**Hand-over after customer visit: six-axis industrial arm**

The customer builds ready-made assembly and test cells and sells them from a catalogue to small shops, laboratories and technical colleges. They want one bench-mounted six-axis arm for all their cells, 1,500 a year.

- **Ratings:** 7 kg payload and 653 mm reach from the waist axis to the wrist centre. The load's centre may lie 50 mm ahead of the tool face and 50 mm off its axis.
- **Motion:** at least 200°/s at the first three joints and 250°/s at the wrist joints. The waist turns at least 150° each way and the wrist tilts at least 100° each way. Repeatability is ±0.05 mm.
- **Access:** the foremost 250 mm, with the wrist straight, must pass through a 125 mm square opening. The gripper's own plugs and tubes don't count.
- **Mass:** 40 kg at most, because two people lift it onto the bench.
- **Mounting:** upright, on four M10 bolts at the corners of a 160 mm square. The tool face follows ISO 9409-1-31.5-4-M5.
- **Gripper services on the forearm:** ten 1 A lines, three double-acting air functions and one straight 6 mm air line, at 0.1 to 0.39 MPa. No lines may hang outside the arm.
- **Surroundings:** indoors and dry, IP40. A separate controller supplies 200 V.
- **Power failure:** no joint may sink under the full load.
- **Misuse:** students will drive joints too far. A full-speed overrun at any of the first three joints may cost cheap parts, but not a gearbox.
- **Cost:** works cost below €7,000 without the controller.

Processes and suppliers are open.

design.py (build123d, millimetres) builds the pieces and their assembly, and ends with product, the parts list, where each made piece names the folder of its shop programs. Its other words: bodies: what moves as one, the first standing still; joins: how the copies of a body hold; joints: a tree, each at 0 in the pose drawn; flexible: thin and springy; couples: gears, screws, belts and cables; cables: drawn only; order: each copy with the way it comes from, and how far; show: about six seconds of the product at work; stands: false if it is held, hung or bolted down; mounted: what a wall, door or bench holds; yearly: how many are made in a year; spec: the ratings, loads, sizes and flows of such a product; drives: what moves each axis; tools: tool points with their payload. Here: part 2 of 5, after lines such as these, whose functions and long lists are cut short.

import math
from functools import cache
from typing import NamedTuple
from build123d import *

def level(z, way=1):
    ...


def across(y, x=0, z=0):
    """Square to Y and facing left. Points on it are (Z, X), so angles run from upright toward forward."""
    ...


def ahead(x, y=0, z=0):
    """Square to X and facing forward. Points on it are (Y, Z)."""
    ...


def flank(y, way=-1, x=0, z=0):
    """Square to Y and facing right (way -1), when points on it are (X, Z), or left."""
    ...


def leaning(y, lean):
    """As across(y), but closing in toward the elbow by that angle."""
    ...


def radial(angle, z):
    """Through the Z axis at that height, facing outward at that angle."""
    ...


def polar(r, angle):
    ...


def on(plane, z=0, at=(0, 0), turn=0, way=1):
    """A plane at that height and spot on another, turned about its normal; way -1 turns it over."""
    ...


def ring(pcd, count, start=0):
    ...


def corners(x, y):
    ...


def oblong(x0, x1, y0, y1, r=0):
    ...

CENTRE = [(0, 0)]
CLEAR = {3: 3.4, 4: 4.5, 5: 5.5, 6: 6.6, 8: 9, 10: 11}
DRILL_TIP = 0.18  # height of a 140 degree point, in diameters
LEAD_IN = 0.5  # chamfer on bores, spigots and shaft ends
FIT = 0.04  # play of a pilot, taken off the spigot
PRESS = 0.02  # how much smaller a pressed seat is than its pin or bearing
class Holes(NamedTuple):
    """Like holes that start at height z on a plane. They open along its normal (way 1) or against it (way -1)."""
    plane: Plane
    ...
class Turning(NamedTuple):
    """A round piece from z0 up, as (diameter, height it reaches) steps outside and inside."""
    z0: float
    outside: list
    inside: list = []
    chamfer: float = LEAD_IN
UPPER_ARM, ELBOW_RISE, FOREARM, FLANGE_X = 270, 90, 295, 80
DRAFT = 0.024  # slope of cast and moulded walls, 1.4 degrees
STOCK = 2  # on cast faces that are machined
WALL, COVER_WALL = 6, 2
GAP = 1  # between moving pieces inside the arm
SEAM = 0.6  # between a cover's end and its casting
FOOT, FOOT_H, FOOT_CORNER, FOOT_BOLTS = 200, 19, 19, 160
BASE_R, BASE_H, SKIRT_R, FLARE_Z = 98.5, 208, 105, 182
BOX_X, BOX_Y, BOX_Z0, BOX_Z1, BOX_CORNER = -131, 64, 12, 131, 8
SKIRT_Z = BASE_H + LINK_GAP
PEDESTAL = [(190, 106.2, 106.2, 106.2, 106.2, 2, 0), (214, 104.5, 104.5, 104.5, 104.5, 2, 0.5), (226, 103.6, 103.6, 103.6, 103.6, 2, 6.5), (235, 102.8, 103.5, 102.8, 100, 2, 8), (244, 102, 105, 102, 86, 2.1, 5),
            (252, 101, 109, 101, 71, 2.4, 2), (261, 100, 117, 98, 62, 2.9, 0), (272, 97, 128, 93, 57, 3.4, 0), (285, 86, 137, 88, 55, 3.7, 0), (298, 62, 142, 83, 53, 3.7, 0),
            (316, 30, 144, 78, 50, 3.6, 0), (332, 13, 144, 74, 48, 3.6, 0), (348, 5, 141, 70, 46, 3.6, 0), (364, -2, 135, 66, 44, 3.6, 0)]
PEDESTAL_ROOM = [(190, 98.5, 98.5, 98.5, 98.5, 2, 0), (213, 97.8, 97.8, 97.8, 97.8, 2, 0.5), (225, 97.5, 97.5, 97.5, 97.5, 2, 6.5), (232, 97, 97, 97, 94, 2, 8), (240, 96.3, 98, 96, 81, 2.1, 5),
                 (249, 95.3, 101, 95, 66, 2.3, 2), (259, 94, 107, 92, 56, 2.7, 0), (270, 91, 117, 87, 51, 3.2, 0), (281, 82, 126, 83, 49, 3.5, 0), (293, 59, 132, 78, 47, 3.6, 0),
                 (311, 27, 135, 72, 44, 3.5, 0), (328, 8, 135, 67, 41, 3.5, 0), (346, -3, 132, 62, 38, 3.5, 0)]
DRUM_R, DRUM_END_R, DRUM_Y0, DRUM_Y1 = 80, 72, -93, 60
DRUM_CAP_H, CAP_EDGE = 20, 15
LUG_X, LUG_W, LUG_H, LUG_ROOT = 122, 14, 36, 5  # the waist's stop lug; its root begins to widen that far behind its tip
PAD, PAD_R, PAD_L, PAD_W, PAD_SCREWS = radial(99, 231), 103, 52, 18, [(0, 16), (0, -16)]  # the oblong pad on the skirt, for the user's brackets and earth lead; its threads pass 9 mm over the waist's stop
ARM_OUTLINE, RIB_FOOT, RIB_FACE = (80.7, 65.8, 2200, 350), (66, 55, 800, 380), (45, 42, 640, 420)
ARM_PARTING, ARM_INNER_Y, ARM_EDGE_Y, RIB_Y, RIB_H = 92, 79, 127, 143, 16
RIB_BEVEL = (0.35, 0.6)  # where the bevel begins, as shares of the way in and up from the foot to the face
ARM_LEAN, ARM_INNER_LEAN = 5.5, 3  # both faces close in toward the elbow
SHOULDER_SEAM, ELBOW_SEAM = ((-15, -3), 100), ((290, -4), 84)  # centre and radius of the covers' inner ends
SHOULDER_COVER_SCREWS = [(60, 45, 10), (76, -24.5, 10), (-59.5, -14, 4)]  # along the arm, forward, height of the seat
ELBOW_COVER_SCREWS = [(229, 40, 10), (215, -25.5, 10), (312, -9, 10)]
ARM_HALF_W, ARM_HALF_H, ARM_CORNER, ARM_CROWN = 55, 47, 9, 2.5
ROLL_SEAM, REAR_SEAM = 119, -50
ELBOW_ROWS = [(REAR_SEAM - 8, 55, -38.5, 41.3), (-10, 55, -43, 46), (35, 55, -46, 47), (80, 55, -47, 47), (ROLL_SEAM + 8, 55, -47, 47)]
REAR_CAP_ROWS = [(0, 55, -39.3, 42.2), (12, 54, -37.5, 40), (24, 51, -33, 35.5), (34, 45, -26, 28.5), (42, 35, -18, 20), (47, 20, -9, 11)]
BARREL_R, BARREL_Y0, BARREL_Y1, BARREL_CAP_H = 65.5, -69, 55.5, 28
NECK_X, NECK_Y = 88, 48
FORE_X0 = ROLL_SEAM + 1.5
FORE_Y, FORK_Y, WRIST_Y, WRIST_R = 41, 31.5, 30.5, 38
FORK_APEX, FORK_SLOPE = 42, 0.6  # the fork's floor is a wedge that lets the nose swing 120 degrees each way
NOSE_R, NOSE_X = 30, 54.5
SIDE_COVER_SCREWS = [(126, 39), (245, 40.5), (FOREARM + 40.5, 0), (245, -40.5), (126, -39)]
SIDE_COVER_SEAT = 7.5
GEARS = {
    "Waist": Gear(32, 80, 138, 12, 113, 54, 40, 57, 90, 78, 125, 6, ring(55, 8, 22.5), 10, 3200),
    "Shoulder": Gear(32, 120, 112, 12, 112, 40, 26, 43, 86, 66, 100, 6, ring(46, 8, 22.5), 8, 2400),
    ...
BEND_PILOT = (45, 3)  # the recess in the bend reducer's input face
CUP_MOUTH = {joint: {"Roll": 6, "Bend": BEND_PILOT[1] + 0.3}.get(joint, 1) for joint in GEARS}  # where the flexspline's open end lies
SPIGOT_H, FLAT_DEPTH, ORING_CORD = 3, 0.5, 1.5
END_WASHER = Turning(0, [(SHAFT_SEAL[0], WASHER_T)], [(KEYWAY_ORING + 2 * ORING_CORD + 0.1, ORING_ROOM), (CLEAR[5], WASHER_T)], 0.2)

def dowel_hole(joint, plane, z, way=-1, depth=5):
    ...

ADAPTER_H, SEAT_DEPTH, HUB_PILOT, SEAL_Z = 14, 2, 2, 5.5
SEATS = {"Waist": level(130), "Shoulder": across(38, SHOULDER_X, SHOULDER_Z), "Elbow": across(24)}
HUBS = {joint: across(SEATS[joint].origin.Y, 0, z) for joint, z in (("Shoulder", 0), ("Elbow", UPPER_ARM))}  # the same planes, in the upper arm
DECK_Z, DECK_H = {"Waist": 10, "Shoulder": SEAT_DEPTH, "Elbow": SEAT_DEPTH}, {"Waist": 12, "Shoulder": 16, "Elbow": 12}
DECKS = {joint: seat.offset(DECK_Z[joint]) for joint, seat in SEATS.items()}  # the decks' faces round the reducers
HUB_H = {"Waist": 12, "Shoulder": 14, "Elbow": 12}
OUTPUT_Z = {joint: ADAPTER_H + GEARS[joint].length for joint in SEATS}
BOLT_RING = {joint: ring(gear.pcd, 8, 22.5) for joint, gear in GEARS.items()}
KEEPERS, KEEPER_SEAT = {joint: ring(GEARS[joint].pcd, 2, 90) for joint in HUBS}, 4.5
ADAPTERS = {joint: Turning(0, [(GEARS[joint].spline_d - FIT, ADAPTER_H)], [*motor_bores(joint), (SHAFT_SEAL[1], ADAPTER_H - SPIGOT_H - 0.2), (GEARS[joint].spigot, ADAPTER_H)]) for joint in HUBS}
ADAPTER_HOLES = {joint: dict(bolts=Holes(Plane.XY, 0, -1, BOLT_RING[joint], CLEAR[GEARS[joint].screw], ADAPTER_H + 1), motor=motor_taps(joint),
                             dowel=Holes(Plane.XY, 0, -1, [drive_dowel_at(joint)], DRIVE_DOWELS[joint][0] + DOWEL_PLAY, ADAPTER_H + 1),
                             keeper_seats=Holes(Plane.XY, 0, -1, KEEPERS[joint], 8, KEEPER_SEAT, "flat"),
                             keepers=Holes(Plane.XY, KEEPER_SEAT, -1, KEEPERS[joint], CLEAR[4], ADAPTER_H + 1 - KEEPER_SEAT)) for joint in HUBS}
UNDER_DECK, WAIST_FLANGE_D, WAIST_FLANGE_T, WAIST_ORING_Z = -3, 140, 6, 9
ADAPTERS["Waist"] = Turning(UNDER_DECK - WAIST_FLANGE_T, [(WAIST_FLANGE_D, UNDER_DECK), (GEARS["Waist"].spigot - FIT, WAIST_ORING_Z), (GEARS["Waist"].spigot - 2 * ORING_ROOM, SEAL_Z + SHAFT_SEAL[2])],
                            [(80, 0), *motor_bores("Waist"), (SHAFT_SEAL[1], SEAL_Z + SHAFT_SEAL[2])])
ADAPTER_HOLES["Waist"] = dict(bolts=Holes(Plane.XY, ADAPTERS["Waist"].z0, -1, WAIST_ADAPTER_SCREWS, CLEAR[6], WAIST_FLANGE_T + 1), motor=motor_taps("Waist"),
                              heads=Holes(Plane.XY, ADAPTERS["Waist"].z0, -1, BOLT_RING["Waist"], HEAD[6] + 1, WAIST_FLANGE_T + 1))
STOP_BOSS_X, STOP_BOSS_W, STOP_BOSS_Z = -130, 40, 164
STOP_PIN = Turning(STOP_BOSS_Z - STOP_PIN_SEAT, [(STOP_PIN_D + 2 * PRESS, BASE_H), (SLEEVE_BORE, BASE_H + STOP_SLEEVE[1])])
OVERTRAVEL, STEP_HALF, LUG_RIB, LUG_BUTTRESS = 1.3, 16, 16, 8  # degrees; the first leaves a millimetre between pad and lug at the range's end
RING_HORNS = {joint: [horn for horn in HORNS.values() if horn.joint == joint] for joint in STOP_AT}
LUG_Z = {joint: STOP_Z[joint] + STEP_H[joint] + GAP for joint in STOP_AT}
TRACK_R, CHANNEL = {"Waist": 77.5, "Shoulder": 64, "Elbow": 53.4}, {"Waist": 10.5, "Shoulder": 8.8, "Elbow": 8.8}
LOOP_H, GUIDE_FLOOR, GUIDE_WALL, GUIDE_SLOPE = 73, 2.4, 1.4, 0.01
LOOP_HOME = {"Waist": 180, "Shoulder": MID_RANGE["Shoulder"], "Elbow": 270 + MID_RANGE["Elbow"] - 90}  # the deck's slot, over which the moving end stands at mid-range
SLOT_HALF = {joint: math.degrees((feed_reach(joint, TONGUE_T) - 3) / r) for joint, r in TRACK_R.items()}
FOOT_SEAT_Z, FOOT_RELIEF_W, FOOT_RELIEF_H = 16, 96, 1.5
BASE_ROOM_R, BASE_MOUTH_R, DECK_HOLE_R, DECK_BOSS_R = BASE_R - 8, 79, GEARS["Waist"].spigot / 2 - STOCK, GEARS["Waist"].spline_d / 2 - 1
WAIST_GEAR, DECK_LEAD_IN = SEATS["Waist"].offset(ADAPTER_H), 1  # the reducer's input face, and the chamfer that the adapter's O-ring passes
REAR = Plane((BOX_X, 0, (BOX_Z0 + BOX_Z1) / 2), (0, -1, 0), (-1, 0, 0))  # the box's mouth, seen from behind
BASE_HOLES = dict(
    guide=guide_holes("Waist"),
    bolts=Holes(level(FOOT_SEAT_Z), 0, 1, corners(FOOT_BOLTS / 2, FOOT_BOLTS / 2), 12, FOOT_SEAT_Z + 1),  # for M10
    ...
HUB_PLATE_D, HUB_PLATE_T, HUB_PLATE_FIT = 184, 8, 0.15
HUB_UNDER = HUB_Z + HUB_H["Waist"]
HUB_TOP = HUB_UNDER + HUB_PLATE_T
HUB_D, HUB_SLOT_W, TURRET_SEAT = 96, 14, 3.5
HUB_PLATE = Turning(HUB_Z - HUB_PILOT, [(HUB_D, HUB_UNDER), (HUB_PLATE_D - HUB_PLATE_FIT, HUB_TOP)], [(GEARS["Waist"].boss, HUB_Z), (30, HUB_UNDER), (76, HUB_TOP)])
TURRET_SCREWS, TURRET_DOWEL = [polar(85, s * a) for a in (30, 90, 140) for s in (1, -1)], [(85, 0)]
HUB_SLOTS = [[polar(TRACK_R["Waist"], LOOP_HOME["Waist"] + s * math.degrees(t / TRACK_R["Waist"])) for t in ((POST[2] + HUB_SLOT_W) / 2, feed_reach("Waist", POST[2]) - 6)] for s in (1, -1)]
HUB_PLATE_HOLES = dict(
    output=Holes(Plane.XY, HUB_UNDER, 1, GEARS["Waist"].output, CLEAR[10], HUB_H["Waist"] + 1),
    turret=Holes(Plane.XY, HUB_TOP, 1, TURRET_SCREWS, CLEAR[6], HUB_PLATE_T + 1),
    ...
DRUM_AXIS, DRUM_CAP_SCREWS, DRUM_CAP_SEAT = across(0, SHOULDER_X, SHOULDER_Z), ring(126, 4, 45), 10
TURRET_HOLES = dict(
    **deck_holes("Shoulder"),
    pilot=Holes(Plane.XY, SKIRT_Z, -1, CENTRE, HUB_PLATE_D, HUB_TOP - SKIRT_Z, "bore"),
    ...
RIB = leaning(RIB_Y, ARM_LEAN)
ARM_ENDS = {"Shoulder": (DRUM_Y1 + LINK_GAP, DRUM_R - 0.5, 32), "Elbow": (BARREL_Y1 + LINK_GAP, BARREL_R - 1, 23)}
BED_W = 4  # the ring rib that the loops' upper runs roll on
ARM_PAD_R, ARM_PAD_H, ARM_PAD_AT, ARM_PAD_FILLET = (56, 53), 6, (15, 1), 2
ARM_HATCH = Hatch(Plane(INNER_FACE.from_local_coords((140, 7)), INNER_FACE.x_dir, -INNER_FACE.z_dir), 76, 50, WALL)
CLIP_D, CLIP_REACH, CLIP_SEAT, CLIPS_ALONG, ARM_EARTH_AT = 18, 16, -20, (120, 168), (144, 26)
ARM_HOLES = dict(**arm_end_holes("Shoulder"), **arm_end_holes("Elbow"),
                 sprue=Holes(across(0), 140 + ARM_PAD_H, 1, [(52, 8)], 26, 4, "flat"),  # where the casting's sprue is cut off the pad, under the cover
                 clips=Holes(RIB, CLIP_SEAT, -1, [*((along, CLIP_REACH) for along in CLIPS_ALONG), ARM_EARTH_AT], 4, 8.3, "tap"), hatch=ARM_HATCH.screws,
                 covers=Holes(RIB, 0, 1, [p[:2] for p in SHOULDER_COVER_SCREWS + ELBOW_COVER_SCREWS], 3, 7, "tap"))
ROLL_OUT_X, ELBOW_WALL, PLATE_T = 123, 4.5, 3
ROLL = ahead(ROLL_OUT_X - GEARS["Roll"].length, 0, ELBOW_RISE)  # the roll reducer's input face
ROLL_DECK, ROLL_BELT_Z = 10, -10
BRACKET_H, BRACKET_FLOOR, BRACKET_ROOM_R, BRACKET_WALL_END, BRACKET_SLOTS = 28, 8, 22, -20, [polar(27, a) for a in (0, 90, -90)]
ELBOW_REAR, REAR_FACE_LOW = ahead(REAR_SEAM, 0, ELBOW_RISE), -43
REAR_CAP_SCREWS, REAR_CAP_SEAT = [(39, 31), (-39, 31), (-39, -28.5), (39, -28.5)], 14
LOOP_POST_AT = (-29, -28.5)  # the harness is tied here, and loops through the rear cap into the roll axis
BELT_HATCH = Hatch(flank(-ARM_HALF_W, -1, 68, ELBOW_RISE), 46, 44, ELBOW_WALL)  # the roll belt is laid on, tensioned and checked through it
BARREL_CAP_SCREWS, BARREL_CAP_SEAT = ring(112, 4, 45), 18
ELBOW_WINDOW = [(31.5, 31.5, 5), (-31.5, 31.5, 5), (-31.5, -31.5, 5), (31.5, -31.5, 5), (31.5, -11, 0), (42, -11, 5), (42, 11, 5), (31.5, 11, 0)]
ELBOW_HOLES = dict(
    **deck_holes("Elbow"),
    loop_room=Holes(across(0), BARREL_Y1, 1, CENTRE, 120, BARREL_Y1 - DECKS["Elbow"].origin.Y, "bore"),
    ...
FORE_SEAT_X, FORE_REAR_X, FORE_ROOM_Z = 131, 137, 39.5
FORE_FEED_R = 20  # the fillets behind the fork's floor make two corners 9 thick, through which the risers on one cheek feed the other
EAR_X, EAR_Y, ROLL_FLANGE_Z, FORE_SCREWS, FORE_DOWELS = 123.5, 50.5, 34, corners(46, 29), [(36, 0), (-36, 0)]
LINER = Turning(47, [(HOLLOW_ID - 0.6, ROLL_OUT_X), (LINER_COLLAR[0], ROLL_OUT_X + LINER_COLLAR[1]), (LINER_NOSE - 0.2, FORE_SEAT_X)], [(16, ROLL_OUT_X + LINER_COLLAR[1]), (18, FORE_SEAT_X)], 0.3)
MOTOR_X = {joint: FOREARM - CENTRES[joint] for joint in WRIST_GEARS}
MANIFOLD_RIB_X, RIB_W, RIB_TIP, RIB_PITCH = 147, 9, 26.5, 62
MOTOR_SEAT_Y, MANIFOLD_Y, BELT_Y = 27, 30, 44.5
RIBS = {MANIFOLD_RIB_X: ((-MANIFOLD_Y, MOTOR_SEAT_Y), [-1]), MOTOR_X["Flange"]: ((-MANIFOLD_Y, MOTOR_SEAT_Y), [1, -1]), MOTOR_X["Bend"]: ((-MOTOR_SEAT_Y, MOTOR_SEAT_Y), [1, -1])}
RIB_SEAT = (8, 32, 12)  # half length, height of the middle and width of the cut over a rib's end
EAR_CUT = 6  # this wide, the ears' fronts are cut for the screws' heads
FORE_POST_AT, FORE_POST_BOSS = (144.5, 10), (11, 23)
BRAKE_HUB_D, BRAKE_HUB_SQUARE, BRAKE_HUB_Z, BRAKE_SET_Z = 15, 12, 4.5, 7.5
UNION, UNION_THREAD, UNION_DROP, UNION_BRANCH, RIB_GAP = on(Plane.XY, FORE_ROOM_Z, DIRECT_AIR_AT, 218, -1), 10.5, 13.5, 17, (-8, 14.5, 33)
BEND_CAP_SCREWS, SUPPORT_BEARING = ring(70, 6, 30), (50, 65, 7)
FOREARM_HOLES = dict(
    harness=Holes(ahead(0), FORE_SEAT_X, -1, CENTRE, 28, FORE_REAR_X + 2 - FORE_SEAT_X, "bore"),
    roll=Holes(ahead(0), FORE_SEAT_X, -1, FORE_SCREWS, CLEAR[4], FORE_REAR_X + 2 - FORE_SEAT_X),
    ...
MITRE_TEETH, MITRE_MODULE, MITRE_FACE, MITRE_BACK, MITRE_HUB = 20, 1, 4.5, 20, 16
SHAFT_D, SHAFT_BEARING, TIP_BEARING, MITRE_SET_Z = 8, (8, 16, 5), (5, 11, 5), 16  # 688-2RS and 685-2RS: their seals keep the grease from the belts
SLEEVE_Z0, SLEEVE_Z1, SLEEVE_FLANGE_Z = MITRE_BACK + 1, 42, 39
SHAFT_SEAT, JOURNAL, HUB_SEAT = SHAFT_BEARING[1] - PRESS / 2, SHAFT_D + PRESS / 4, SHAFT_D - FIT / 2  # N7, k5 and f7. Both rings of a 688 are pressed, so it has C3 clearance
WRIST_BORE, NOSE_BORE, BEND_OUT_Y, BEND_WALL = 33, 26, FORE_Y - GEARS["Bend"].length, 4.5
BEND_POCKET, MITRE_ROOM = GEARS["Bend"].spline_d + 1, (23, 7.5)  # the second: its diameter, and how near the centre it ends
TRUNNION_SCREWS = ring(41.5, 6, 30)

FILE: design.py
MITRE_SHAFT_FLATS = [(9, 19), (BELT_Y + 0.5, 52)]
GEAR_SHIM = Turning(MITRE_BACK, [(10.4, SLEEVE_Z0)], [(8.1, SLEEVE_Z0)], 0)  # its thickness sets the mitre gears' backlash
# The bend input counts from its reducer's input face. The cap's spigot centres the bearing in the reducer's recess, and ends 0.5 short of the flexspline
BEND_SPIGOT_H, BEND_CAP_FLAT = BEND_PILOT[1] - 0.2, 35.5  # the flat clears the side cover's front boss
BEND_CAP = Turning(-PLATE_T, [(77, 0), (BEND_PILOT[0] - FIT / 2, BEND_SPIGOT_H)], [(14, BEND_SPIGOT_H - SHAFT_BEARING[2]), (SHAFT_SEAT, BEND_SPIGOT_H)], 0.3)
BEND_GEAR_SCREWS = ring(GEARS["Bend"].pcd, 6)
BEND_CAP_HOLES = dict(screws=Holes(Plane.XY, -PLATE_T, -1, BEND_CAP_SCREWS + BEND_GEAR_SCREWS, CLEAR[3], PLATE_T + 1))
# A wrist wave generator seats on its shaft's collar, in a recess: its plug then stands 0.5 inside the cup's mouth, and its hub points to the cup's floor
WAVE_RECESS, WAVE_W, WAVE_HUB_H = 1, 5, 4
BEND_SHAFT_COLLAR = CUP_MOUTH["Bend"] + 0.5 + WAVE_RECESS
BEND_SHAFT = Turning(-11, [(HUB_SEAT, -3), (JOURNAL, BEND_SPIGOT_H), (10.4, BEND_SHAFT_COLLAR), (HUB_SEAT, 14), (6.6, GEARS["Bend"].cup_z), (TIP_BEARING[0] + PRESS / 4, GEARS["Bend"].cup_z + 4.5)], [], 0.3)
# Each bearing takes the wave generator's thrust one way: the 688 against the cap's lip, the 685 against a shim on the floor of its bore in the output.
# The 685's outer ring slides in that bore. The shim is chosen at assembly, in steps of 0.05, to take up the stack's 0.2 either way and leave the end play
TIP_SEAT, TIP_ROOM, END_PLAY = TIP_BEARING[1] + FIT / 2, 0.8, 0.05
TIP_SHIM = Turning(END_PLAY, [(10.9, TIP_ROOM)], [(9, TIP_ROOM)], 0)
BEND_SHAFT_FLATS = [(-11, -3.5), (BEND_SHAFT_COLLAR + 0.5, 14)]
WRIST_HOLES = dict(
    pocket=Holes(flank(0, 1), -WRIST_Y, -1, CENTRE, BEND_POCKET, WRIST_Y - BEND_OUT_Y - 1.5, "bore"),
    pilot=Holes(flank(0, 1), -BEND_OUT_Y - 1.5, -1, CENTRE, GEARS["Bend"].boss, 1.5, "bore"),
    bend=Holes(flank(0, 1), -BEND_OUT_Y, -1, GEARS["Bend"].output, CLEAR[GEARS["Bend"].output_screw], BEND_WALL + STOCK + 0.5),
    dowel=dowel_hole("Bend", flank(0, 1), -BEND_OUT_Y, depth=BEND_WALL + STOCK + 0.5),
    gear_room=Holes(flank(0, 1), WRIST_Y, 1, CENTRE, WRIST_BORE, WRIST_Y + BEND_OUT_Y - BEND_WALL, "bore"),
    trunnion=Holes(flank(0, 1), WRIST_Y, 1, TRUNNION_SCREWS, 3, 6.5, "tap"),
    nose=Holes(ahead(0), NOSE_X, 1, CENTRE, GEARS["Flange"].spline_d, NOSE_X - SLEEVE_FLANGE_Z, "bore"),
    sleeve=Holes(ahead(0), SLEEVE_FLANGE_Z, 1, CENTRE, NOSE_BORE, SLEEVE_FLANGE_Z - MITRE_BACK, "bore"),
    mitre=Holes(ahead(0), MITRE_BACK, 1, CENTRE, MITRE_ROOM[0], MITRE_BACK - MITRE_ROOM[1], "flat"),
    flange=Holes(ahead(0), SLEEVE_FLANGE_Z, 1, BOLT_RING["Flange"], 3, 11.5, "tap"),
)

# ======== Flange and its housing
FLANGE_OUT_X = SLEEVE_Z1 + GEARS["Flange"].length
HOUSING_X = 68
FLANGE_HOUSING = Turning(NOSE_X + 0.3, [(62.6, 60), (67, HOUSING_X)], [(GEARS["Flange"].ring_d, SLEEVE_Z1 + GEARS["Flange"].ring_z), (41, HOUSING_X)], 1)
FLANGE_HOUSING_HOLES = dict(screws=Holes(Plane.XY, HOUSING_X, 1, BOLT_RING["Flange"], CLEAR[3], 4))
TOOL_SCREW_X = FLANGE_X - 9  # the six output screws bear on the recess's floor: their heads have 0.75 to its wall, and leave its first 6 mm free
# Tool face to ISO 9409-1-31.5-4-M5: pilot 40 h8, recess 20 H7 by 9, four M5 by 8, dowel 5 H7 by 7
TOOL_FLANGE = Turning(FLANGE_OUT_X - 1.5, [(39.98, FLANGE_X)], [(GEARS["Flange"].boss, FLANGE_OUT_X), (5, TOOL_SCREW_X), (20, FLANGE_X)])
TOOL_FLANGE_HOLES = dict(
    tool=Holes(Plane.XY, FLANGE_X, 1, ring(31.5, 4, 45), 5, 8, "tap"),
    dowel=Holes(Plane.XY, FLANGE_X, 1, [polar(31.5 / 2, 90)], 5, 7, "ream"),
    output_dowel=dowel_hole("Flange", Plane.XY, FLANGE_OUT_X, depth=4),
    screws=Holes(Plane.XY, TOOL_SCREW_X, 1, GEARS["Flange"].output, CLEAR[3], 5),
)


# ======== Mastering
class Notch(NamedTuple):
    """A round-ended notch in the face that its plane lies on. It runs along the plane's x, from the radius tip out through the rim."""
    plane: Plane
    tip: float
    rim: float
    depth: float


def notch_pair(near, far, angle, tip, rim, depths=(5, 5)):
    """Two notches that face each other across a joint. Both planes point from the near link to the far one."""
    return Notch(on(near, turn=angle), tip, rim, depths[0]), Notch(on(far, turn=angle, way=-1), tip, rim, depths[1])


# A 4 mm gauge pin drops into both notches of a joint when it stands at 0 degrees, the elbow at 90. That finds the zero within 0.1 degree, and so the motor's turn;
# the encoder's own angle gives the rest. At the bend the pin goes through a hole in the left cheek, under the cover; at the flange a 4 mm key slides in along the housing's face.
# The roll has no stop. Its turn is the right one when, with the rear cap off, the orange sleeve lies uppermost at the liner's mouth and the four lines run to it unwound
GAUGE_D = 4
NOTCHES = {
    "Waist": notch_pair(level(BASE_H), level(SKIRT_Z), 225, SKIRT_R - 4, SKIRT_R),
    "Shoulder": notch_pair(DRUM_AXIS.offset(DRUM_Y1), across(ARM_ENDS["Shoulder"][0]), 270, DRUM_R - 3, DRUM_R),
    "Elbow": notch_pair(across(BARREL_Y1), across(ARM_ENDS["Elbow"][0], 0, UPPER_ARM), 270, BARREL_R - 3.5, BARREL_R),
    "Roll": notch_pair(ahead(ROLL_SEAM, 0, ELBOW_RISE), ahead(FORE_X0), 270, ARM_HALF_H - 4, ARM_HALF_H),
    "Bend": [Notch(on(across(WRIST_Y), turn=270), WRIST_R - 4, WRIST_R, 5)],
    "Flange": notch_pair(level(HOUSING_X), level(TOOL_FLANGE.z0), 270, 17, FLANGE_HOUSING.outside[-1][0] / 2, (1.5, 6.5)),
}
FOREARM_HOLES["gauge"] = Holes(flank(FORE_Y), 0, -1, [(FOREARM - NOTCHES["Bend"][0].tip - GAUGE_D / 2 - 0.5, 0)], GAUGE_D, FORE_Y - FORK_Y + 1, "ream")

# Tapped holes of the reducers, from their input faces
OUTPUT_THREADS = {joint: Holes(Plane.XY, gear.length, 1, gear.output, gear.output_screw, min(gear.length - gear.cup_z - 1.5, 12) + 2.5 * (gear.size > 30), "tap") for joint, gear in GEARS.items()}
SPLINE_THREADS = {
    "Waist": [Holes(Plane.XY, 0, -1, BOLT_RING["Waist"], 6, GEARS["Waist"].spline_h, "tap")],
    **{joint: [Holes(Plane.XY, 0, -1, at, 4, 8, "tap")] for joint, at in KEEPERS.items()},
    "Roll": [Holes(Plane.XY, 0, -1, BRACKET_SLOTS, 4, 9, "tap")],
    "Bend": [Holes(Plane.XY, 0, -1, BEND_GEAR_SCREWS, 3, 7, "tap")],
}
WAVE_SET_SCREW = Holes(radial(0, WAVE_W - WAVE_RECESS + WAVE_HUB_H / 2), 7.5, 1, CENTRE, 3, 4.5, "tap")
MITRE_SET_SCREW = Holes(radial(0, MITRE_SET_Z), MITRE_HUB / 2, 1, CENTRE, 3, 5, "tap")
BRAKE_SET_SCREW = Holes(radial(0, BRAKE_SET_Z), BRAKE_HUB_D / 2, 1, CENTRE, 3, 4.5, "tap")


# ======== Modelling helpers

def outline(points):
    """A closed wire through (x, y) corners; a third number rounds that corner."""
    spots, legs, edges = [Vector(p[0], p[1]) for p in points], [], []
    for k, p in enumerate(spots):
        r = points[k][2] if len(points[k]) > 2 else 0
        a, b = (spots[k - 1] - p).normalized(), (spots[(k + 1) % len(spots)] - p).normalized()
        half = math.radians(a.get_angle(b)) / 2
        back = r / math.tan(half) if r else 0
        legs.append((p + a * back, p + (a + b).normalized() * (r / math.sin(half) - r) if r else None, p + b * back))
    for (start, middle, end), (following, _, _) in zip(legs, legs[1:] + legs[:1]):
        if middle is not None:
            edges.append(Edge.make_three_point_arc(start, middle, end))
        if (following - end).length > 1e-6:
            edges.append(Edge.make_line(end, following))
    return Wire(edges)


def sector(r0, r1, half, middle=0):
    """The outline of a piece of a ring, half degrees to each side of middle."""
    a, b = ([Vector(*polar(r, middle + s * half)) for s in (-1, 0, 1)] for r in (r0, r1))
    return Wire([Edge.make_line(a[0], b[0]), Edge.make_three_point_arc(*b), Edge.make_line(b[2], a[2]), Edge.make_three_point_arc(*a[::-1])])


def arc_slot(r, width, half, middle):
    """The outline of a slot along a circle. Its round ends reach half degrees to each side of middle."""
    turn = half - math.degrees(width / 2 / r)
    a, b = ([Vector(*polar(r + side * width / 2, middle + s * turn)) for s in (-1, 0, 1)] for side in (-1, 1))
    tips = [Vector(*polar(r, middle + s * turn)) + Vector(*polar(width / 2, middle + s * (turn + 90))) for s in (-1, 1)]
    return Wire([Edge.make_three_point_arc(*arc) for arc in ((a[0], tips[0], b[0]), b, (b[2], tips[1], a[2]), a[::-1])])


def prism(wire, z0, z1, on=Plane.XY):
    return Solid.extrude(Face(on.offset(z0) * wire), on.z_dir * (z1 - z0))


def slab(points, z0, z1, on=Plane.XY):
    return prism(outline(points), z0, z1, on)


def rod(d, z0, z1, on=Plane.XY, at=(0, 0), slope=0):
    """A cylinder standing on the plane; with a slope it narrows toward z1."""
    foot = Plane(on.from_local_coords((*at, z0)), on.x_dir, on.z_dir * (1 if z1 > z0 else -1))
    return Solid.make_cone(d / 2, d / 2 - slope * abs(z1 - z0), abs(z1 - z0), foot) if slope else Solid.make_cylinder(d / 2, abs(z1 - z0), foot)


def revolved(profile, on=Plane.XY):
    """The solid of revolution of (radius, height) corners about the plane's normal."""
    return Solid.revolve(Face(Plane(on.origin, on.x_dir, -on.y_dir) * outline(profile)), 360, Axis(on.origin, on.z_dir))


def contour(piece, inside=False):
    """(radius, height) along the outside or inside of a turning, upward, with its edges chamfered."""
    rows, way, z = (piece.inside if inside else piece.outside), (-1 if inside else 1), piece.z0
    points = []
    for k, (d, top) in enumerate(rows):
        steps = [way * (d - rows[j][0]) / 2 if 0 <= j < len(rows) else math.inf for j in (k - 1, k + 1)]
        low, high = (min(piece.chamfer, 0.6 * step * (step > 0.1), 0.3 * (top - z)) for step in steps)
        ramp = LEAD_IN * (0 < steps[0] <= 0.1)  # from a sliding fit up to a press fit
        points += [(d / 2 - way * low, z), (d / 2, z + low)] if low else [(d / 2, z + ramp)]
        points += [(d / 2, top - high), (d / 2 - way * high, top)] if high else [(d / 2, top)]
        z = top
    return points or [(0, piece.z0), (0, piece.outside[-1][1])]


def turned(piece):
    """Revolves a turning in the open BuildPart."""
    add(revolved(contour(piece) + contour(piece, True)[::-1]))


def cutters(holes):
    """The room that the tools leave in each hole."""
    r, (core, deep) = holes.d / 2, holes.core
    if holes.kind == "bore":
        wall = [(r + LEAD_IN, 0), (r, -LEAD_IN), (r, -holes.depth), (0, -holes.depth)]
    elif holes.kind == "flat":
        wall = [(r, 0), (r, -holes.depth), (0, -holes.depth)]
    else:
        wall = [(r, 0), *([(r, -holes.depth), (core / 2, -holes.depth)] if core < holes.d else []), (core / 2, -deep), (0, -deep - DRILL_TIP * core)]
    return [revolved([(0, 0), *wall], mouth) for mouth in holes.mouths()]


def cut(*tools):
    add(list(tools), mode=Mode.SUBTRACT)


def drilled(*patterns):
    """Cuts hole patterns in the open BuildPart."""
    cut(*(tool for holes in patterns for tool in cutters(holes)))


def notched(*notches):
    """Cuts mastering notches in the open BuildPart."""
    r = GAUGE_D / 2
    cut(*(slab([(n.tip, -r, r), (n.rim + 2, -r), (n.rim + 2, r), (n.tip, r, r)], -n.depth, 0.5, n.plane) for n in notches))


def skin(*bands):
    """A closed body through bands of outlines. Each band is one smooth surface, and begins where the last one ends."""
    faces = [face for band in bands for face in Shell.make_loft(band, ruled=len(band) == 2).faces()]
    return Solid(Shell([Face(bands[0][0]), *faces, Face(bands[-1][-1])])).fix()


def quarter(inset, height, wide, high, steps=4):
    """(inset, height) along a quarter ellipse that rounds a wall over into a roof."""
    turns = [math.radians(5 + 81 * k / steps) for k in range(steps + 1)]
    return [(inset + wide * (math.cos(turns[0]) - math.cos(t)) / (math.cos(turns[0]) - math.cos(turns[-1])),
             height + high * (math.sin(t) - math.sin(turns[0])) / (math.sin(turns[-1]) - math.sin(turns[0]))) for t in turns]


def drafted(shape, half, edge=0, slope=DRAFT):
    """The (X, Z) outline shape(inset), drawn with draft to each side of Y = 0; edge rounds both ends."""
    wire = lambda inset, y: flank(y) * outline(shape(inset))
    inset, y = slope * (half - edge), half - edge
    bands = [[wire(inset, -y), wire(0, 0)], [wire(0, 0), wire(inset, y)]]
    if edge:
        bands = [[wire(*p) for p in quarter(inset, -y, edge, -edge)[::-1]], *bands, [wire(*p) for p in quarter(inset, y, edge, edge)]]
    return skin(*bands)


def between(x0, x1, z0, z1):
    """The room between four faces that lean in from Y = 0: it gives a casting's ends their draft."""
    return drafted(lambda i: oblong(x0 + i, x1 - i, z0 + i, z1 - i), 130)


def blend(a, b, f):
    """An arm outline between two others."""
    return [p + (q - p) * f for p, q in zip(a[:2], b[:2])] + [1 / (1 / p + (1 / q - 1 / p) * f) for p, q in zip(a[2:], b[2:])]


def arm_outline(sizes, plane, inset=0):
    """Round the shoulder and the elbow, with a convex front and a hollow back that meet both ends tangentially."""
    r1, r2, front, back = sizes
    length = UPPER_ARM / plane.z_dir.Y
    ends, touch, middle = (Vector(0, 0), Vector(length, 0)), [], []
    for d1, d2, radius in ((front - r1, front - r2, front - inset), (back + r1, back + r2, back + inset)):
        along = (d1 * d1 - d2 * d2 + length * length) / (2 * length)
        centre = Vector(along, -math.sqrt(d1 * d1 - along * along))
        ways = [(end - centre).normalized() for end in ends]
        touch.append([centre + way * radius for way in ways])
        middle.append(centre + (ways[0] + ways[1]).normalized() * radius)
    (f1, f2), (b1, b2) = touch
    arcs = [(f1, middle[0], f2), (f2, Vector(length + r2 - inset, 0), b2), (b2, middle[1], b1), (b1, Vector(inset - r1, 0), f1)]
    return plane * Wire([Edge.make_three_point_arc(*arc) for arc in arcs])


def box_section(plane, half, z0, z1, inset=0, corner=ARM_CORNER):
    """The elbow housing's cross-section: flat sides, a crowned top and bottom, round corners."""
    half, z0, z1, r = half - inset, z0 + inset, z1 - inset, max(corner - inset, 3)
    y, crown = half - r, ARM_CROWN * half / ARM_HALF_W
    ridge, tilt = 0.5 * crown / y, 1.5 * crown / y
    edges, sides = [], []
    for s, top in ((1, z1), (-1, z0)):
        sides.append(top - s * (crown + r * math.cos(tilt)))
        for side in (1, -1):
            spot = lambda a: Vector(side * (y + r * math.sin(a)), sides[-1] + s * r * math.cos(a))
            edges.append(Edge.make_three_point_arc(spot(tilt), spot(0.8), spot(math.pi / 2)))
            edges.append(Edge.make_tangent_arc(Vector(0, top), Vector(side, -s * ridge), spot(tilt)))
    edges += [Edge.make_line((side * half, sides[0]), (side * half, sides[1])) for side in (1, -1)]
    return plane * Wire(edges)


def evened(rows, count):
    """Rows at even steps, on curves that pass through the given ones and never overshoot them."""
    steps = [math.hypot(b[0] - a[0], max(abs(v - u) for u, v in zip(a[1:], b[1:]))) for a, b in zip(rows, rows[1:])]
    rates = [[(v - u) / h for u, v in zip(a, b)] for a, b, h in zip(rows, rows[1:], steps)]
    slopes = [rates[0], *([2 * p * q / (p + q) if p * q > 0 else 0 for p, q in zip(a, b)] for a, b in zip(rates, rates[1:])), rates[-1]]
    out = []
    for i in range(count):
        s, k = i * sum(steps) / (count - 1), 0
        while k < len(steps) - 1 and s > steps[k]:
            s, k = s - steps[k], k + 1
        t, h = s / steps[k], steps[k]
        out.append([(1 + 2 * t) * (1 - t) ** 2 * a + t * (1 - t) ** 2 * h * p + t * t * (3 - 2 * t) * b + t * t * (t - 1) * h * q for a, b, p, q in zip(rows[k], rows[k + 1], slopes[k], slopes[k + 1])])
    return out


def pedestal(rows):
    """One smooth body through the turret's rows."""
    wires = []
    for z, rear, front, right, left, full, relief in evened(rows, 30):
        halves = []
        for side in (left, -right):
            points = []
            for c, s in ring(2, 32)[:17]:
                n = 2 + (full - 2) * (1 if c > 0 else 0.45)
                r = (abs(c) ** n + abs(s) ** n) ** (-1 / n) - relief / front * (2 * c * s) ** 2 * (c > 0 and side > 0)
                points.append(((front - rear) / 2 + (front + rear) / 2 * r * c, side * r * s, z))
            ways = [Vector(0, way * side * math.pi / 16, 0) for way in (1, -1)]
            halves.append(Edge.make_spline(points, ways, parameters=list(range(17)), scale=False))
        wires.append(Wire(halves))
    return skin(wires)


# ======== Castings: the outer body of each with its machining stock, and the room that its cores leave

def deck_slot(joint):
    """The harness passes the deck here."""
    return prism(arc_slot(TRACK_R[joint], CHANNEL[joint] + 1.2, SLOT_HALF[joint], LOOP_HOME[joint]), -DECK_H[joint] - 1, STOCK + 1, DECKS[joint])


def hatch_room(hatch, grow=0, y0=-25, y1=10, slope=0):
    """The hatch's opening, square to Y as the die draws it."""
    plane = Plane(hatch.plane.origin, (round(hatch.plane.x_dir.X), 0, round(hatch.plane.x_dir.Z)), (0, 1, 0))
    return skin([plane.offset(y) * outline(hatch.outline(grow + slope * (y - y0))) for y in (y0, y1)])


@cache
def base_form():
    half, top = FOOT / 2, BASE_H + STOCK + 2.6
    plan = [(half + 1.2, 0), (half - 1.2, half, FOOT_CORNER), (1.2 - half, half, FOOT_CORNER), (-half - 1.2, 0), (1.2 - half, -half, FOOT_CORNER), (half - 1.2, -half, FOOT_CORNER)]
    with BuildPart() as form:
        add(revolved([(0, 8), (BASE_R + 15, 8), (BASE_R + 15, FOOT_H - 5), (BASE_R, FOOT_H - 1, 9), (BASE_R, FLARE_Z, 60), (SKIRT_R, BASE_H - 4, 6), (SKIRT_R, top + 1), (0, top + 1)]))
        add(drafted(lambda i: oblong(-half - 5, half + 5, -10, FOOT_H + 1 - i), half + 5))
        add(slab(plan, -10, FOOT_H + 20) + slab(oblong(-150, 150, -150, 150), FOOT_H + 20, 300), mode=Mode.INTERSECT)
        add(drafted(lambda i: oblong(BOX_X - 20, -40, BOX_Z0 + i, BOX_Z1 - i), BOX_Y, BOX_CORNER))
        heel, boss = BOX_Z1 - BOX_CORNER, STOP_BOSS_Z + STOCK
        add(drafted(lambda i: [(-80, boss - 0.04 * i), (STOP_BOSS_X + i, boss - 0.04 * i, 2), (STOP_BOSS_X + i, heel), (-80, heel)], STOP_BOSS_W / 2, slope=0.6))
        add(between(BOX_X - STOCK - 1.5, 150, -STOCK - 2.4, top), mode=Mode.INTERSECT)
    return form.part


@cache
def base_room():
    deck, under, boss, pad = DECKS["Waist"].origin.Z, DECKS["Waist"].origin.Z - DECK_H["Waist"], WAIST_GEAR.origin.Z + STOCK, SEATS["Waist"].origin.Z + UNDER_DECK - STOCK
    with BuildPart() as room:
        add(revolved([(0, -30), (BASE_MOUTH_R, -30), (BASE_MOUTH_R, 17, 3), (BASE_ROOM_R, 26, 8), (BASE_ROOM_R, under, 6), (DECK_BOSS_R + 2, under), (DECK_BOSS_R, pad), (DECK_HOLE_R, pad, 1),
                      (DECK_HOLE_R, boss), (DECK_BOSS_R, boss), (DECK_BOSS_R + 0.5, deck, 2), (BASE_ROOM_R, deck, 5), (BASE_ROOM_R, FLARE_Z, 40), (SKIRT_R - 9, BASE_H - 4, 10),
                      (SKIRT_R - 9, BASE_H + 30), (0, BASE_H + 30)]))
        add(deck_slot("Waist"))
        w, h, notch = BOX_Y - WALL, (BOX_Z1 - BOX_Z0) / 2 - 7.5, 8.5
        mouth = [p for x, y in corners(1, 1) for p in [(x * w, y * (h - notch + 2), 2), (x * (w - notch), y * (h - notch + 2), 4), (x * (w - notch), y * h, 2)][::x * y]]
        add(slab(mouth, -18, 30, REAR))
        add(slab(oblong(-w, w, -h, h, 5), -75, -16, REAR))
    return room.part


def pad_outline(grow=0):
    return oblong(-PAD_W / 2 - grow, PAD_W / 2 + grow, -PAD_L / 2 - grow, PAD_L / 2 + grow, PAD_W / 2 + grow)

@cache
def turret_form():
    with BuildPart() as form:
        add(pedestal(PEDESTAL))  # it flares into the drum at front and rear; toward the drum's ends the blend is a crease
        add(revolved([(0, DRUM_Y0 - STOCK), (DRUM_END_R - 0.2, DRUM_Y0 - STOCK), (DRUM_R + 1.4, 0), (DRUM_R, DRUM_Y1 + STOCK), (0, DRUM_Y1 + STOCK)], DRUM_AXIS))
        lug = lambda i: [(75, SKIRT_Z - 6), (LUG_X - i, SKIRT_Z - 6), (LUG_X - i, SKIRT_Z + 10, 6), (101 - i, SKIRT_Z + LUG_H), (75, SKIRT_Z + LUG_H)]
        add([drafted(lug, LUG_W / 2, slope=0.15), drafted(lambda i: lug(LUG_ROOT + i), LUG_W, slope=1)])
        add(skin([PAD.offset(r) * outline(pad_outline(0.22 * (PAD_R - r) - 0.3)) for r in (PAD_R - 16, PAD_R + STOCK)]))
        add(between(-200, 200, SKIRT_Z - STOCK - 2.5, 500), mode=Mode.INTERSECT)
    return form.part


@cache
def turret_room():
    deck, back = DECKS["Shoulder"].origin.Y, DECKS["Shoulder"].origin.Y - DECK_H["Shoulder"]
    with BuildPart() as room:
        add(pedestal(PEDESTAL_ROOM))
        add(revolved([(0, DRUM_Y0 - 30), (DRUM_END_R - WALL, DRUM_Y0 - 30), (DRUM_END_R - WALL, DRUM_Y0), (DRUM_R - WALL + 1, 0), (DRUM_R - WALL, back, 3), (0, back)], DRUM_AXIS))
        cut(rod(2 * DRUM_R - 2, back, 110, DRUM_AXIS), revolved([(HUB_PLATE_D / 2 - STOCK, 180), (120, 180), (120, HUB_TOP + 8), (HUB_PLATE_D / 2 - STOCK, HUB_TOP + 0.5)]))
        cut(*(slab(oblong(-8, 8, -30, 8, 7), HUB_TOP - STOCK, HUB_TOP + 19, Plane((x, y, 0), (-y, x, 0), (0, 0, 1))) for x, y in TURRET_SCREWS + TURRET_DOWEL))
        cut(*(slab(oblong(-5, 5, -14, 5, 4.5), DRUM_Y0 - 4, DRUM_Y0 + 14, Plane(DRUM_AXIS.from_local_coords(p), (p[0], 0, -p[1]), (0, 1, 0))) for p in DRUM_CAP_SCREWS))
        add([rod(81, back - 1, deck + STOCK + 1, DRUM_AXIS), deck_slot("Shoulder")])
        add(rod(2 * (DRUM_R - WALL - STOCK), deck + STOCK, DRUM_Y1 + 30, DRUM_AXIS))
        add(rod(150, SKIRT_Z - 35, SKIRT_Z))
    return room.part


@cache
def rib_form(wall=0, below=2):
    """The raised strip on the upper arm: a steep skirt, a flat bevel and a slightly crowned face. Its two ends are the covers."""
    wire = lambda f, height, inset=0: arm_outline(blend(RIB_FOOT, RIB_FACE, f), RIB.offset(height), wall + inset)
    top = RIB_H - wall
    edge = [wire(-0.005 * below, -below), wire(0.03, 3), wire(RIB_BEVEL[0], 3 + RIB_BEVEL[1] * (top - 4)), wire(1, top - 1)]
    return skin(*zip(edge, edge[1:]), [edge[-1], wire(1, top - 0.3, 13), wire(1, top, 27)])


def seam_disc(seam, grow=0, slope=DRAFT):
    """All that lies on a cover's side of its seam."""
    return rod(2 * (seam[1] + grow + 12 * slope), -12, 30, RIB, seam[0], slope)


@cache
def link_form(wall=0):
    inner = [arm_outline(ARM_OUTLINE, leaning(y + wall, ARM_INNER_LEAN), inset + wall) for inset, y in quarter(0.6, ARM_INNER_Y + 7 - 0.6 * wall, 9 - 0.6 * wall, 0.6 * wall - 7)[::-1]]
    parting = arm_outline(ARM_OUTLINE, leaning(ARM_PARTING + wall / 2, 0), wall)
    rise = RIB_Y - ARM_EDGE_Y - wall
    outer = [arm_outline(blend(ARM_OUTLINE, RIB_FOOT, f), leaning(ARM_EDGE_Y + rise * h, ARM_LEAN), 1.2 - 2 * f + wall * (1 - 0.3 * f)) for f, h in ((0, 0), (0.08, 0.25), (0.27, 0.5), (0.6, 0.77), (1, 1))]
    return skin(inner, [inner[-1], parting], [parting, outer[0]], outer)


@cache
def upper_arm_form():
    with BuildPart() as form:
        add(link_form())
        add(rib_form() - seam_disc(SHOULDER_SEAM, 0, -DRAFT) - seam_disc(ELBOW_SEAM, 0, -0.125))
        foot, top = ARM_PAD_R
        add(revolved([(0, -1), (foot + ARM_PAD_FILLET, -1), (foot + ARM_PAD_FILLET, 0), (foot, 0, ARM_PAD_FILLET), (top, ARM_PAD_H), (0, ARM_PAD_H)], on(RIB, 0, ARM_PAD_AT)))
        for joint, (rim, r, well) in ARM_ENDS.items():
            hub = across(0, 0, HUBS[joint].origin.Z)
            add(rod(2 * r + 0.8, ARM_PARTING - 0.5 - 12 * (joint == "Elbow"), rim - STOCK, hub, slope=DRAFT))
            floor = HUBS[joint].origin.Y + OUTPUT_Z[joint] + HUB_H[joint] + STOCK
            cut(revolved([(0, floor), (well, floor, 3), (well + 2, floor + 50), (0, floor + 50)], hub))
    return form.part


def stop_lugs(horn):
    """What meets a horn's pads. The shoulder has a braced, curved wall in its outer lane and two ribs on the hub in its inner one; the elbow has one rib with a buttress."""
    joint, (r0, r1), (half, angle) = horn.joint, horn.lane, horn.lug
    well, face = ARM_ENDS[joint][2], OUTPUT_Z[joint] - HUB_PILOT - STOCK
    block = lambda inside, outside, half, z=LUG_Z[joint], turn=0: prism(sector(inside, outside, half, angle + turn), z, face + 60, HUBS[joint])
    if joint == "Elbow":
        return [block(r0 - STOCK, r1, half) + block(well, r0 - STOCK, half + LUG_BUTTRESS, face)]
    if horn.at:
        return [block(well, r1, LUG_RIB / 2, turn=s * (half - LUG_RIB / 2)) for s in (1, -1)]
    # A web ties each end of the wall to the ring rib, and passes over the trough's inner wall
    webs = [block(r1, TRACK_R[joint], LUG_BUTTRESS / 2, DECK_Z[joint] + LOOP_H + GAP, s * (half - LUG_BUTTRESS / 2)) for s in (1, -1)]
    return [block(r0, r1, half) + webs]


@cache
def upper_arm_room():
    with BuildPart() as room:
        add(link_form(WALL))
        add(rib_form(WALL, 9) - seam_disc(SHOULDER_SEAM, WALL) - seam_disc(ELBOW_SEAM, WALL + 2))
        for joint, (rim, r, well) in ARM_ENDS.items():
            hub, face = HUBS[joint], OUTPUT_Z[joint] - HUB_PILOT - STOCK
            add(rod(2 * (r - 4), rim - 30, ARM_PARTING - 1 - 12 * (joint == "Elbow"), across(0, 0, hub.origin.Z)))
            cut(revolved([(0, face), (well + 7, face, 1), (well + 8, face + 60), (0, face + 60)], hub))
            bed = DECK_Z[joint] + LOOP_H
            cut(*(lug for horn in RING_HORNS[joint] for lug in stop_lugs(horn)), revolved(oblong(TRACK_R[joint] - BED_W / 2, TRACK_R[joint] + BED_W / 2, bed, bed + 40), hub))
        cut(*(rod(11, -12, 1, RIB, p) for p in ARM_HOLES["covers"].at), *(rod(10, CLIP_SEAT, RIB_H, RIB, p) for p in ARM_HOLES["clips"].at))
        add(hatch_room(ARM_HATCH))
    return room.part


def elbow_body(inset=0):
    return skin([box_section(ahead(x, 0, ELBOW_RISE), *row, inset) for x, *row in ELBOW_ROWS])


def neck_body(inset=0):
    return drafted(lambda i: [(-10, 0), (58 - inset - i, -18 + inset + i, 20 - inset), (NECK_X - inset - i, 44), (NECK_X - inset - i, 75), (-10, 75)], NECK_Y - inset, 9 - inset)


@cache
def elbow_form():
    with BuildPart() as form:
        add(elbow_body() & between(REAR_SEAM - STOCK - 1.3, ROLL_SEAM + STOCK + 1.3, -100, 200))
        add(revolved([(0, BARREL_Y0 - STOCK), (BARREL_R - 0.4, BARREL_Y0 - STOCK), (BARREL_R + 1.3, 0), (BARREL_R, BARREL_Y1 + STOCK), (0, BARREL_Y1 + STOCK)], across(0)))
        add(neck_body())
    return form.part


@cache
def elbow_room():
    deck, back, roll_deck = DECKS["Elbow"].origin.Y, DECKS["Elbow"].origin.Y - DECK_H["Elbow"], GEARS["Roll"].spline_h
    with BuildPart() as room:
        add(elbow_body(ELBOW_WALL))
        cut(slab(oblong(-70, 70, -70, 70), roll_deck - ROLL_DECK, 80, ROLL))
        add(neck_body(WALL - 1))
        add(rod(2 * BARREL_R - 10, BARREL_Y0 - 30, deck, across(0)))
        add(slab(oblong(-35.5, 0, 44, 64, 3), -deck, 49, flank(0)))  # blunts the edge between the two rooms
        cut(rod(2 * BARREL_R - 1, back, 70, across(0)))
        cut(*(slab(oblong(-5, 5, -12, 4.5, 4), BARREL_Y0 - 4, BARREL_Y0 + 14, Plane((p[1], 0, p[0]), (p[0], 0, -p[1]), (0, 1, 0))) for p in BARREL_CAP_SCREWS))
        cut(*(slab(oblong(y - 4.5, y + 4.5, *((z - 4.5, 50) if z > 0 else (-50, z + 4.5)), 4), -4.5, 13, ELBOW_REAR) for y, z in [*REAR_CAP_SCREWS, LOOP_POST_AT]))
        add([rod(59, back - 1, deck + STOCK + 1, across(0)), deck_slot("Elbow"), hatch_room(BELT_HATCH)])
        add(rod(120 - 2 * STOCK, deck + STOCK, BARREL_Y1 + 30, across(0)))
        add(rod(GEARS["Roll"].spline_d - 3, roll_deck - ROLL_DECK - 1, roll_deck + STOCK + 1, ROLL))
        add(rod(GEARS["Roll"].ring_d - 2 * STOCK, roll_deck + STOCK, 75, ROLL))
    return room.part


def fore_outline(inset, rear):
    r = ARM_HALF_H - inset
    return [(rear, -r, 1.5), (FOREARM + r, -r, r), (FOREARM + r, r, r), (rear, r, 1.5)]


@cache
def forearm_form():
    half = FORE_Y + STOCK
    wire = lambda y: flank(y) * outline(fore_outline(ARM_CROWN * (0.45 * abs(y) / FORE_Y + 0.45 * (y / FORE_Y) ** 2), FORE_X0 - STOCK - 1 + DRAFT * abs(y)))
    with BuildPart() as form:
        add(skin([wire(y) for y in (-half, -half / 2, 0)], [wire(y) for y in (0, half / 2, half)]))
        add(drafted(lambda i: oblong(FORE_SEAT_X - 5, FORE_REAR_X + 4 - i, i - ROLL_FLANGE_Z - 0.2, ROLL_FLANGE_Z + 0.2 - i, 2), EAR_Y))
        cut(drafted(lambda i: oblong(100, FORE_SEAT_X - STOCK - 0.5 + i, STOCK - ROLL_FLANGE_Z - i, ROLL_FLANGE_Z - STOCK + i), 60))
    return form.part


@cache
def forearm_room():
    apex, z = FOREARM - FORK_APEX - 6.5, FORE_ROOM_Z
    front = apex - FORK_SLOPE * z
    with BuildPart() as room:
        add(slab([(FORE_REAR_X + 1.5, -z, 4), (front, -z, FORE_FEED_R), (apex, 0, 12), (front, z, FORE_FEED_R), (FORE_REAR_X + 1.5, z, 4)], -70, 70, flank(0)))
        cut(*(slab(oblong(x - RIB_W / 2, x + RIB_W / 2, *sorted((s * RIB_TIP, s * 50)), 4), -y1 - STOCK, -y0 + STOCK, flank(0)) for x, ((y0, y1), signs) in RIBS.items() for s in signs))
        add(slab(oblong(0, RIB_GAP[2], MOTOR_X["Flange"] - RIB_W, MOTOR_X["Flange"] + RIB_W), *RIB_GAP[:2], across(0)))
        x, z = FORE_POST_AT
        cut(slab(oblong(z - 4.2, z + 4.2, FORE_REAR_X - 5, x + 4.2, 4), *FORE_POST_BOSS, across(0)))
    return room.part


@cache
def fork_room():
    apex, z = FOREARM - FORK_APEX, ARM_HALF_H + 25
    with BuildPart() as room:
        add(slab([(apex, 0, 8), (apex - FORK_SLOPE * z, z), (FOREARM + z, z), (FOREARM + z, -z), (apex - FORK_SLOPE * z, -z)], -FORK_Y, FORK_Y, flank(0)))
        add(rod(GEARS["Bend"].spline_d - 2 * STOCK, -70, 0, across(0, FOREARM)))
        add(rod(GEARS["Bend"].spline_d - STOCK - 1, 0, 70, across(0, FOREARM)))
    return room.part


@cache
def wrist_form():
    half = WRIST_Y + STOCK
    with BuildPart() as form:
        add(revolved([(0, -half), (WRIST_R - 0.6, -half), (WRIST_R + 0.2, 0), (WRIST_R - 0.6, half), (0, half)], across(0)))
        add(rod(2 * NOSE_R, 0, NOSE_X + 6, ahead(0)) & between(-50, NOSE_X + STOCK + 0.7, -50, 50))
    return form.part


@cache
def wrist_room():
    floor = BEND_WALL - BEND_OUT_Y + STOCK
    with BuildPart() as room:
        add(revolved([(0, floor), (WRIST_R - WALL - 1, floor, 6), (WRIST_R - WALL - 1, SLEEVE_Z0 - 1, 6), (0, SLEEVE_Z0 - 1)], across(0)))
        cut(slab(oblong(SLEEVE_Z0, 50, -50, 50), -50, 50))
        add(rod(WRIST_BORE - 2 * STOCK, 0, WRIST_Y + 25, across(0)))
        add(revolved([(0, 4), (7, 4), (MITRE_ROOM[0] / 2 - STOCK, 10), (NOSE_BORE / 2 - STOCK, SLEEVE_FLANGE_Z + STOCK, 1), (25.5, SLEEVE_FLANGE_Z + STOCK, 3), (25.5, NOSE_X + 25), (0, NOSE_X + 25)], ahead(0)))
    return room.part


def wrist_pocket():
    floor = -BEND_OUT_Y - 1.5 - STOCK
    return revolved([(0, floor), (BEND_POCKET / 2 - STOCK - 0.5, floor, 3), (BEND_POCKET / 2 - STOCK + 0.5, -WRIST_Y - 5), (0, -WRIST_Y - 5)], across(0))


def faced(plane, z, way, radius=200):
    """The stock that facing takes off beyond that height."""
    return rod(2 * radius, z, z + way * 12, plane)


def make_base():
    with BuildPart() as base:
        add(base_form())
        cut(base_room())
        cut(faced(Plane.XY, 0, -1), faced(Plane.XY, BASE_H, 1), faced(REAR, 0, 1))
        cut(*(slab(oblong(-x, x, -y, y), -1, FOOT_RELIEF_H) for x, y in ((120, FOOT_RELIEF_W / 2), (FOOT_RELIEF_W / 2, 120))))
        drilled(*BASE_HOLES.values())
        notched(NOTCHES["Waist"][0])
        cut(rod(GEARS["Waist"].spigot + 2 * DECK_LEAD_IN, UNDER_DECK, UNDER_DECK + DECK_LEAD_IN, SEATS["Waist"], slope=1))
    return base.part


def make_turret():
    with BuildPart() as turret:
        add(turret_form())
        cut(turret_room())
        cut(faced(Plane.XY, SKIRT_Z, -1), faced(DRUM_AXIS, DRUM_Y1, 1, DRUM_R + 1), faced(DRUM_AXIS, DRUM_Y0, -1, DRUM_END_R + 1))
        cut(slab(pad_outline(1), PAD_R, PAD_R + 10, PAD))
        drilled(*TURRET_HOLES.values())
        notched(NOTCHES["Waist"][1], NOTCHES["Shoulder"][0])
    return turret.part


def make_upper_arm():
    with BuildPart() as arm:
        add(upper_arm_form())
        cut(upper_arm_room())
        for joint, (rim, r, well) in ARM_ENDS.items():
            hub = HUBS[joint]
            cut(faced(hub, rim - hub.origin.Y, -1, r + 2))
        drilled(*ARM_HOLES.values())
        notched(NOTCHES["Shoulder"][1], NOTCHES["Elbow"][1])
    return arm.part


def make_elbow_housing():
    with BuildPart() as housing:
        add(elbow_form())
        cut(elbow_room())
        cut(faced(across(0), BARREL_Y1, 1, BARREL_R + 2), faced(across(0), BARREL_Y0, -1, BARREL_R + 2), faced(ahead(ROLL_SEAM, 0, ELBOW_RISE), 0, 1))
        cut(slab(oblong(-70, 70, REAR_FACE_LOW, 60), -12, 0, ELBOW_REAR))
        cut(slab(ELBOW_WINDOW, -DECK_H["Elbow"] - 1, 3, DECKS["Elbow"]))
        drilled(*ELBOW_HOLES.values())
        notched(NOTCHES["Elbow"][0], NOTCHES["Roll"][0])
    return housing.part


def make_forearm():
    long, high, wide = RIB_SEAT
    ears = slab(oblong(100, FORE_REAR_X + EAR_CUT, -ROLL_FLANGE_Z, ROLL_FLANGE_Z), -60, 60, flank(0))
    with BuildPart() as forearm:
        add(forearm_form())
        cut(forearm_room(), fork_room())
        cut(faced(flank(0), FORE_Y, 1, 400) - ears, faced(flank(0), -FORE_Y, -1, 400) - ears, faced(ahead(FORE_X0), 0, -1))
        cut(slab(oblong(100, FORE_SEAT_X, -ROLL_FLANGE_Z - 0.5, ROLL_FLANGE_Z + 0.5), -60, 60, flank(0)))
        for x, (seats, signs) in RIBS.items():
            cut(*(slab(oblong(x - long, x + long, s * high - wide / 2, s * high + wide / 2, EAR_CUT / 2), -y, -y - math.copysign(25, y), flank(0)) for y in seats for s in signs))
        cut(*(slab(oblong(FORE_REAR_X, FORE_REAR_X + EAR_CUT, -FORE_ROOM_Z, FORE_ROOM_Z), s * (FORE_Y + 0.5), s * 60, flank(0)) for s in (1, -1)))
        drilled(*FOREARM_HOLES.values())
        notched(NOTCHES["Roll"][1])
    return forearm.part


def make_wrist_body():
    with BuildPart() as wrist:
        add(wrist_form())
        cut(wrist_room(), wrist_pocket())
        cut(faced(across(0), WRIST_Y, 1), faced(across(0), -WRIST_Y, -1), faced(ahead(NOSE_X), 0, 1))
        drilled(*WRIST_HOLES.values())
        notched(*NOTCHES["Bend"])
    return wrist.part


# ======== Moulded covers. Each lies with its rim on z = 0

class Cover(NamedTuple):
    outer: Solid  # with the recesses of the screws' heads
    room: Solid  # less the bosses, with the screws' holes


def cover(outer, inner, screws, open_toward=None):
    """screws: (x, y, height of the seat). A recess at the very edge is left open in the direction open_toward(x, y)."""
    bosses = [rod(8.4, -3, 50, Plane(p[:2], (0, 1, 0), (0, 0, 1)), slope=-DRAFT) for p in screws]
    recesses = []
    for x, y, seat in screws:
        way = open_toward(x, y) if open_toward else None
        if way:
            on = Plane((x, y, seat), way, (0, 0, 1))
            recesses.append(skin([on.offset(z) * outline(oblong(-r, 15, -r, r, r)) for z, r in ((0, 3.1), (20, 3.1 + 20 * DRAFT))]))
        else:
            recesses.append(rod(6.2, seat, seat + 40, at=(x, y), slope=-DRAFT))
    pins = [rod(CLEAR[3] + 2 * 0.01 * (seat + 0.5), -0.5, seat, at=(x, y), slope=0.01) for x, y, seat in screws]
    return Cover(outer.cut(*recesses), inner.cut(*bosses).fuse(*pins))


def moulded(parts):
    with BuildPart() as shell:
        add(parts.outer)
        cut(parts.room, faced(Plane.XY, 0, -1, 500))
    return shell.part


def dome(radius, height, wall=0):
    """A round cap with a drafted side, a round edge and a gently crowned top."""
    r, top = radius - wall, height - wall
    return revolved([(0, -1 - wall), (r + 0.06 * (1 + wall), -1 - wall), (r - 0.06 * (top - 3), top - 3, CAP_EDGE - wall), (radius / 3, top, 150), (0, top)])


@cache
def drum_cap():
    return cover(dome(DRUM_END_R, DRUM_CAP_H), dome(DRUM_END_R, DRUM_CAP_H, COVER_WALL), [(*p, DRUM_CAP_SEAT) for p in DRUM_CAP_SCREWS])


@cache
def barrel_cap():
    return cover(dome(BARREL_R - 0.4, BARREL_CAP_H), dome(BARREL_R - 0.4, BARREL_CAP_H, COVER_WALL), [(*p, BARREL_CAP_SEAT) for p in BARREL_CAP_SCREWS])


@cache
def rear_cap():
    def form(wall):
        rows = [(-1 - wall, *(v * 1.002 for v in REAR_CAP_ROWS[0][1:])), *REAR_CAP_ROWS[1:]]
        leans = [0.05, 0.2, 0.5, 0.85, 1.15, 1.3]  # of the wall at each row, in radians
        return skin([box_section(level(z - (wall * math.sin(a) if z > 0 else 0)), *row, wall * math.cos(a), corner) for (z, *row), a, corner in zip(rows, leans, (9, 11, 14, 15, 12, 6))])
    return cover(form(0), form(COVER_WALL + 0.3), [(*p, REAR_CAP_SEAT) for p in REAR_CAP_SCREWS])


def arm_cover(seam, screws):
    """One end of the rib, shut by a wall at the seam. The corner inside that wall is rounded."""
    bodies = rib_form() & seam_disc(seam, -SEAM), rib_form(COVER_WALL, 4) & seam_disc(seam, -SEAM - COVER_WALL)
    outer, inner = (body.solid().transform_shape(RIB.forward_transform) for body in bodies)
    corner = [edge for edge in inner.faces().filter_by(GeomType.CONE).edges() if edge.bounding_box().max.Z > 0]
    return cover(outer, inner.fillet(COVER_WALL / 2, corner), screws, open_toward=lambda x, y: (x, y) if x < 0 else None)


@cache
def shoulder_cover():
    return arm_cover(SHOULDER_SEAM, SHOULDER_COVER_SCREWS)


@cache
def elbow_cover():
    return arm_cover(ELBOW_SEAM, ELBOW_COVER_SCREWS)


@cache
def side_cover():
    def form(wall):
        wire = lambda inset, z: level(z) * outline(fore_outline(inset + wall, FORE_X0 + wall + 0.2 * (inset - 2.3) + DRAFT * z))
        edge = quarter(2.5, 4, 7 - wall, ARM_HALF_W - FORE_Y - 4 - wall)
        return skin([wire(2.25 - 0.05 * (1 + wall), -1 - wall), wire(*edge[0])], [wire(*p) for p in edge])
    outward = lambda x, y: (0, math.copysign(1, y)) if y else (1, 0)
    return cover(form(0), form(COVER_WALL), [(*p, SIDE_COVER_SEAT) for p in SIDE_COVER_SCREWS], open_toward=outward)


def make_drum_cap():
    return moulded(drum_cap())


def make_barrel_cap():
    return moulded(barrel_cap())


def make_rear_cap():
    return moulded(rear_cap())


def make_shoulder_cover():
    return moulded(shoulder_cover())


def make_elbow_cover():
    return moulded(elbow_cover())


def make_side_cover():
    return moulded(side_cover())


# ======== Turned pieces

def lathe_piece(turning, holes=(), flats=(), notch=None):
    with BuildPart() as piece:
        turned(turning)
        if holes:
            drilled(*holes)
        if flats:
            cut(*(slab(oblong(SHAFT_D / 2 - FLAT_DEPTH, SHAFT_D, -SHAFT_D, SHAFT_D), z0, z1) for z0, z1 in flats))
        if notch:
            notched(notch)
    return piece.part


def make_waist_adapter():
    return lathe_piece(ADAPTERS["Waist"], ADAPTER_HOLES["Waist"].values())


def make_shoulder_adapter():
    return lathe_piece(ADAPTERS["Shoulder"], ADAPTER_HOLES["Shoulder"].values())


def make_elbow_adapter():
    return lathe_piece(ADAPTERS["Elbow"], ADAPTER_HOLES["Elbow"].values())


def make_hub_plate():
    with BuildPart() as hub:
        turned(HUB_PLATE)
        with BuildSketch(level(HUB_UNDER)):
            for a, b in HUB_SLOTS:
                SlotCenterPoint((Vector(a) + Vector(b)) / 2, b, HUB_SLOT_W)
        extrude(amount=HUB_PLATE_T, mode=Mode.SUBTRACT)
        drilled(*HUB_PLATE_HOLES.values())
    return hub.part

def make_stop_pin():
    return lathe_piece(STOP_PIN)


def make_end_washer():
    return lathe_piece(END_WASHER)


def make_harness_liner():
    return lathe_piece(LINER)
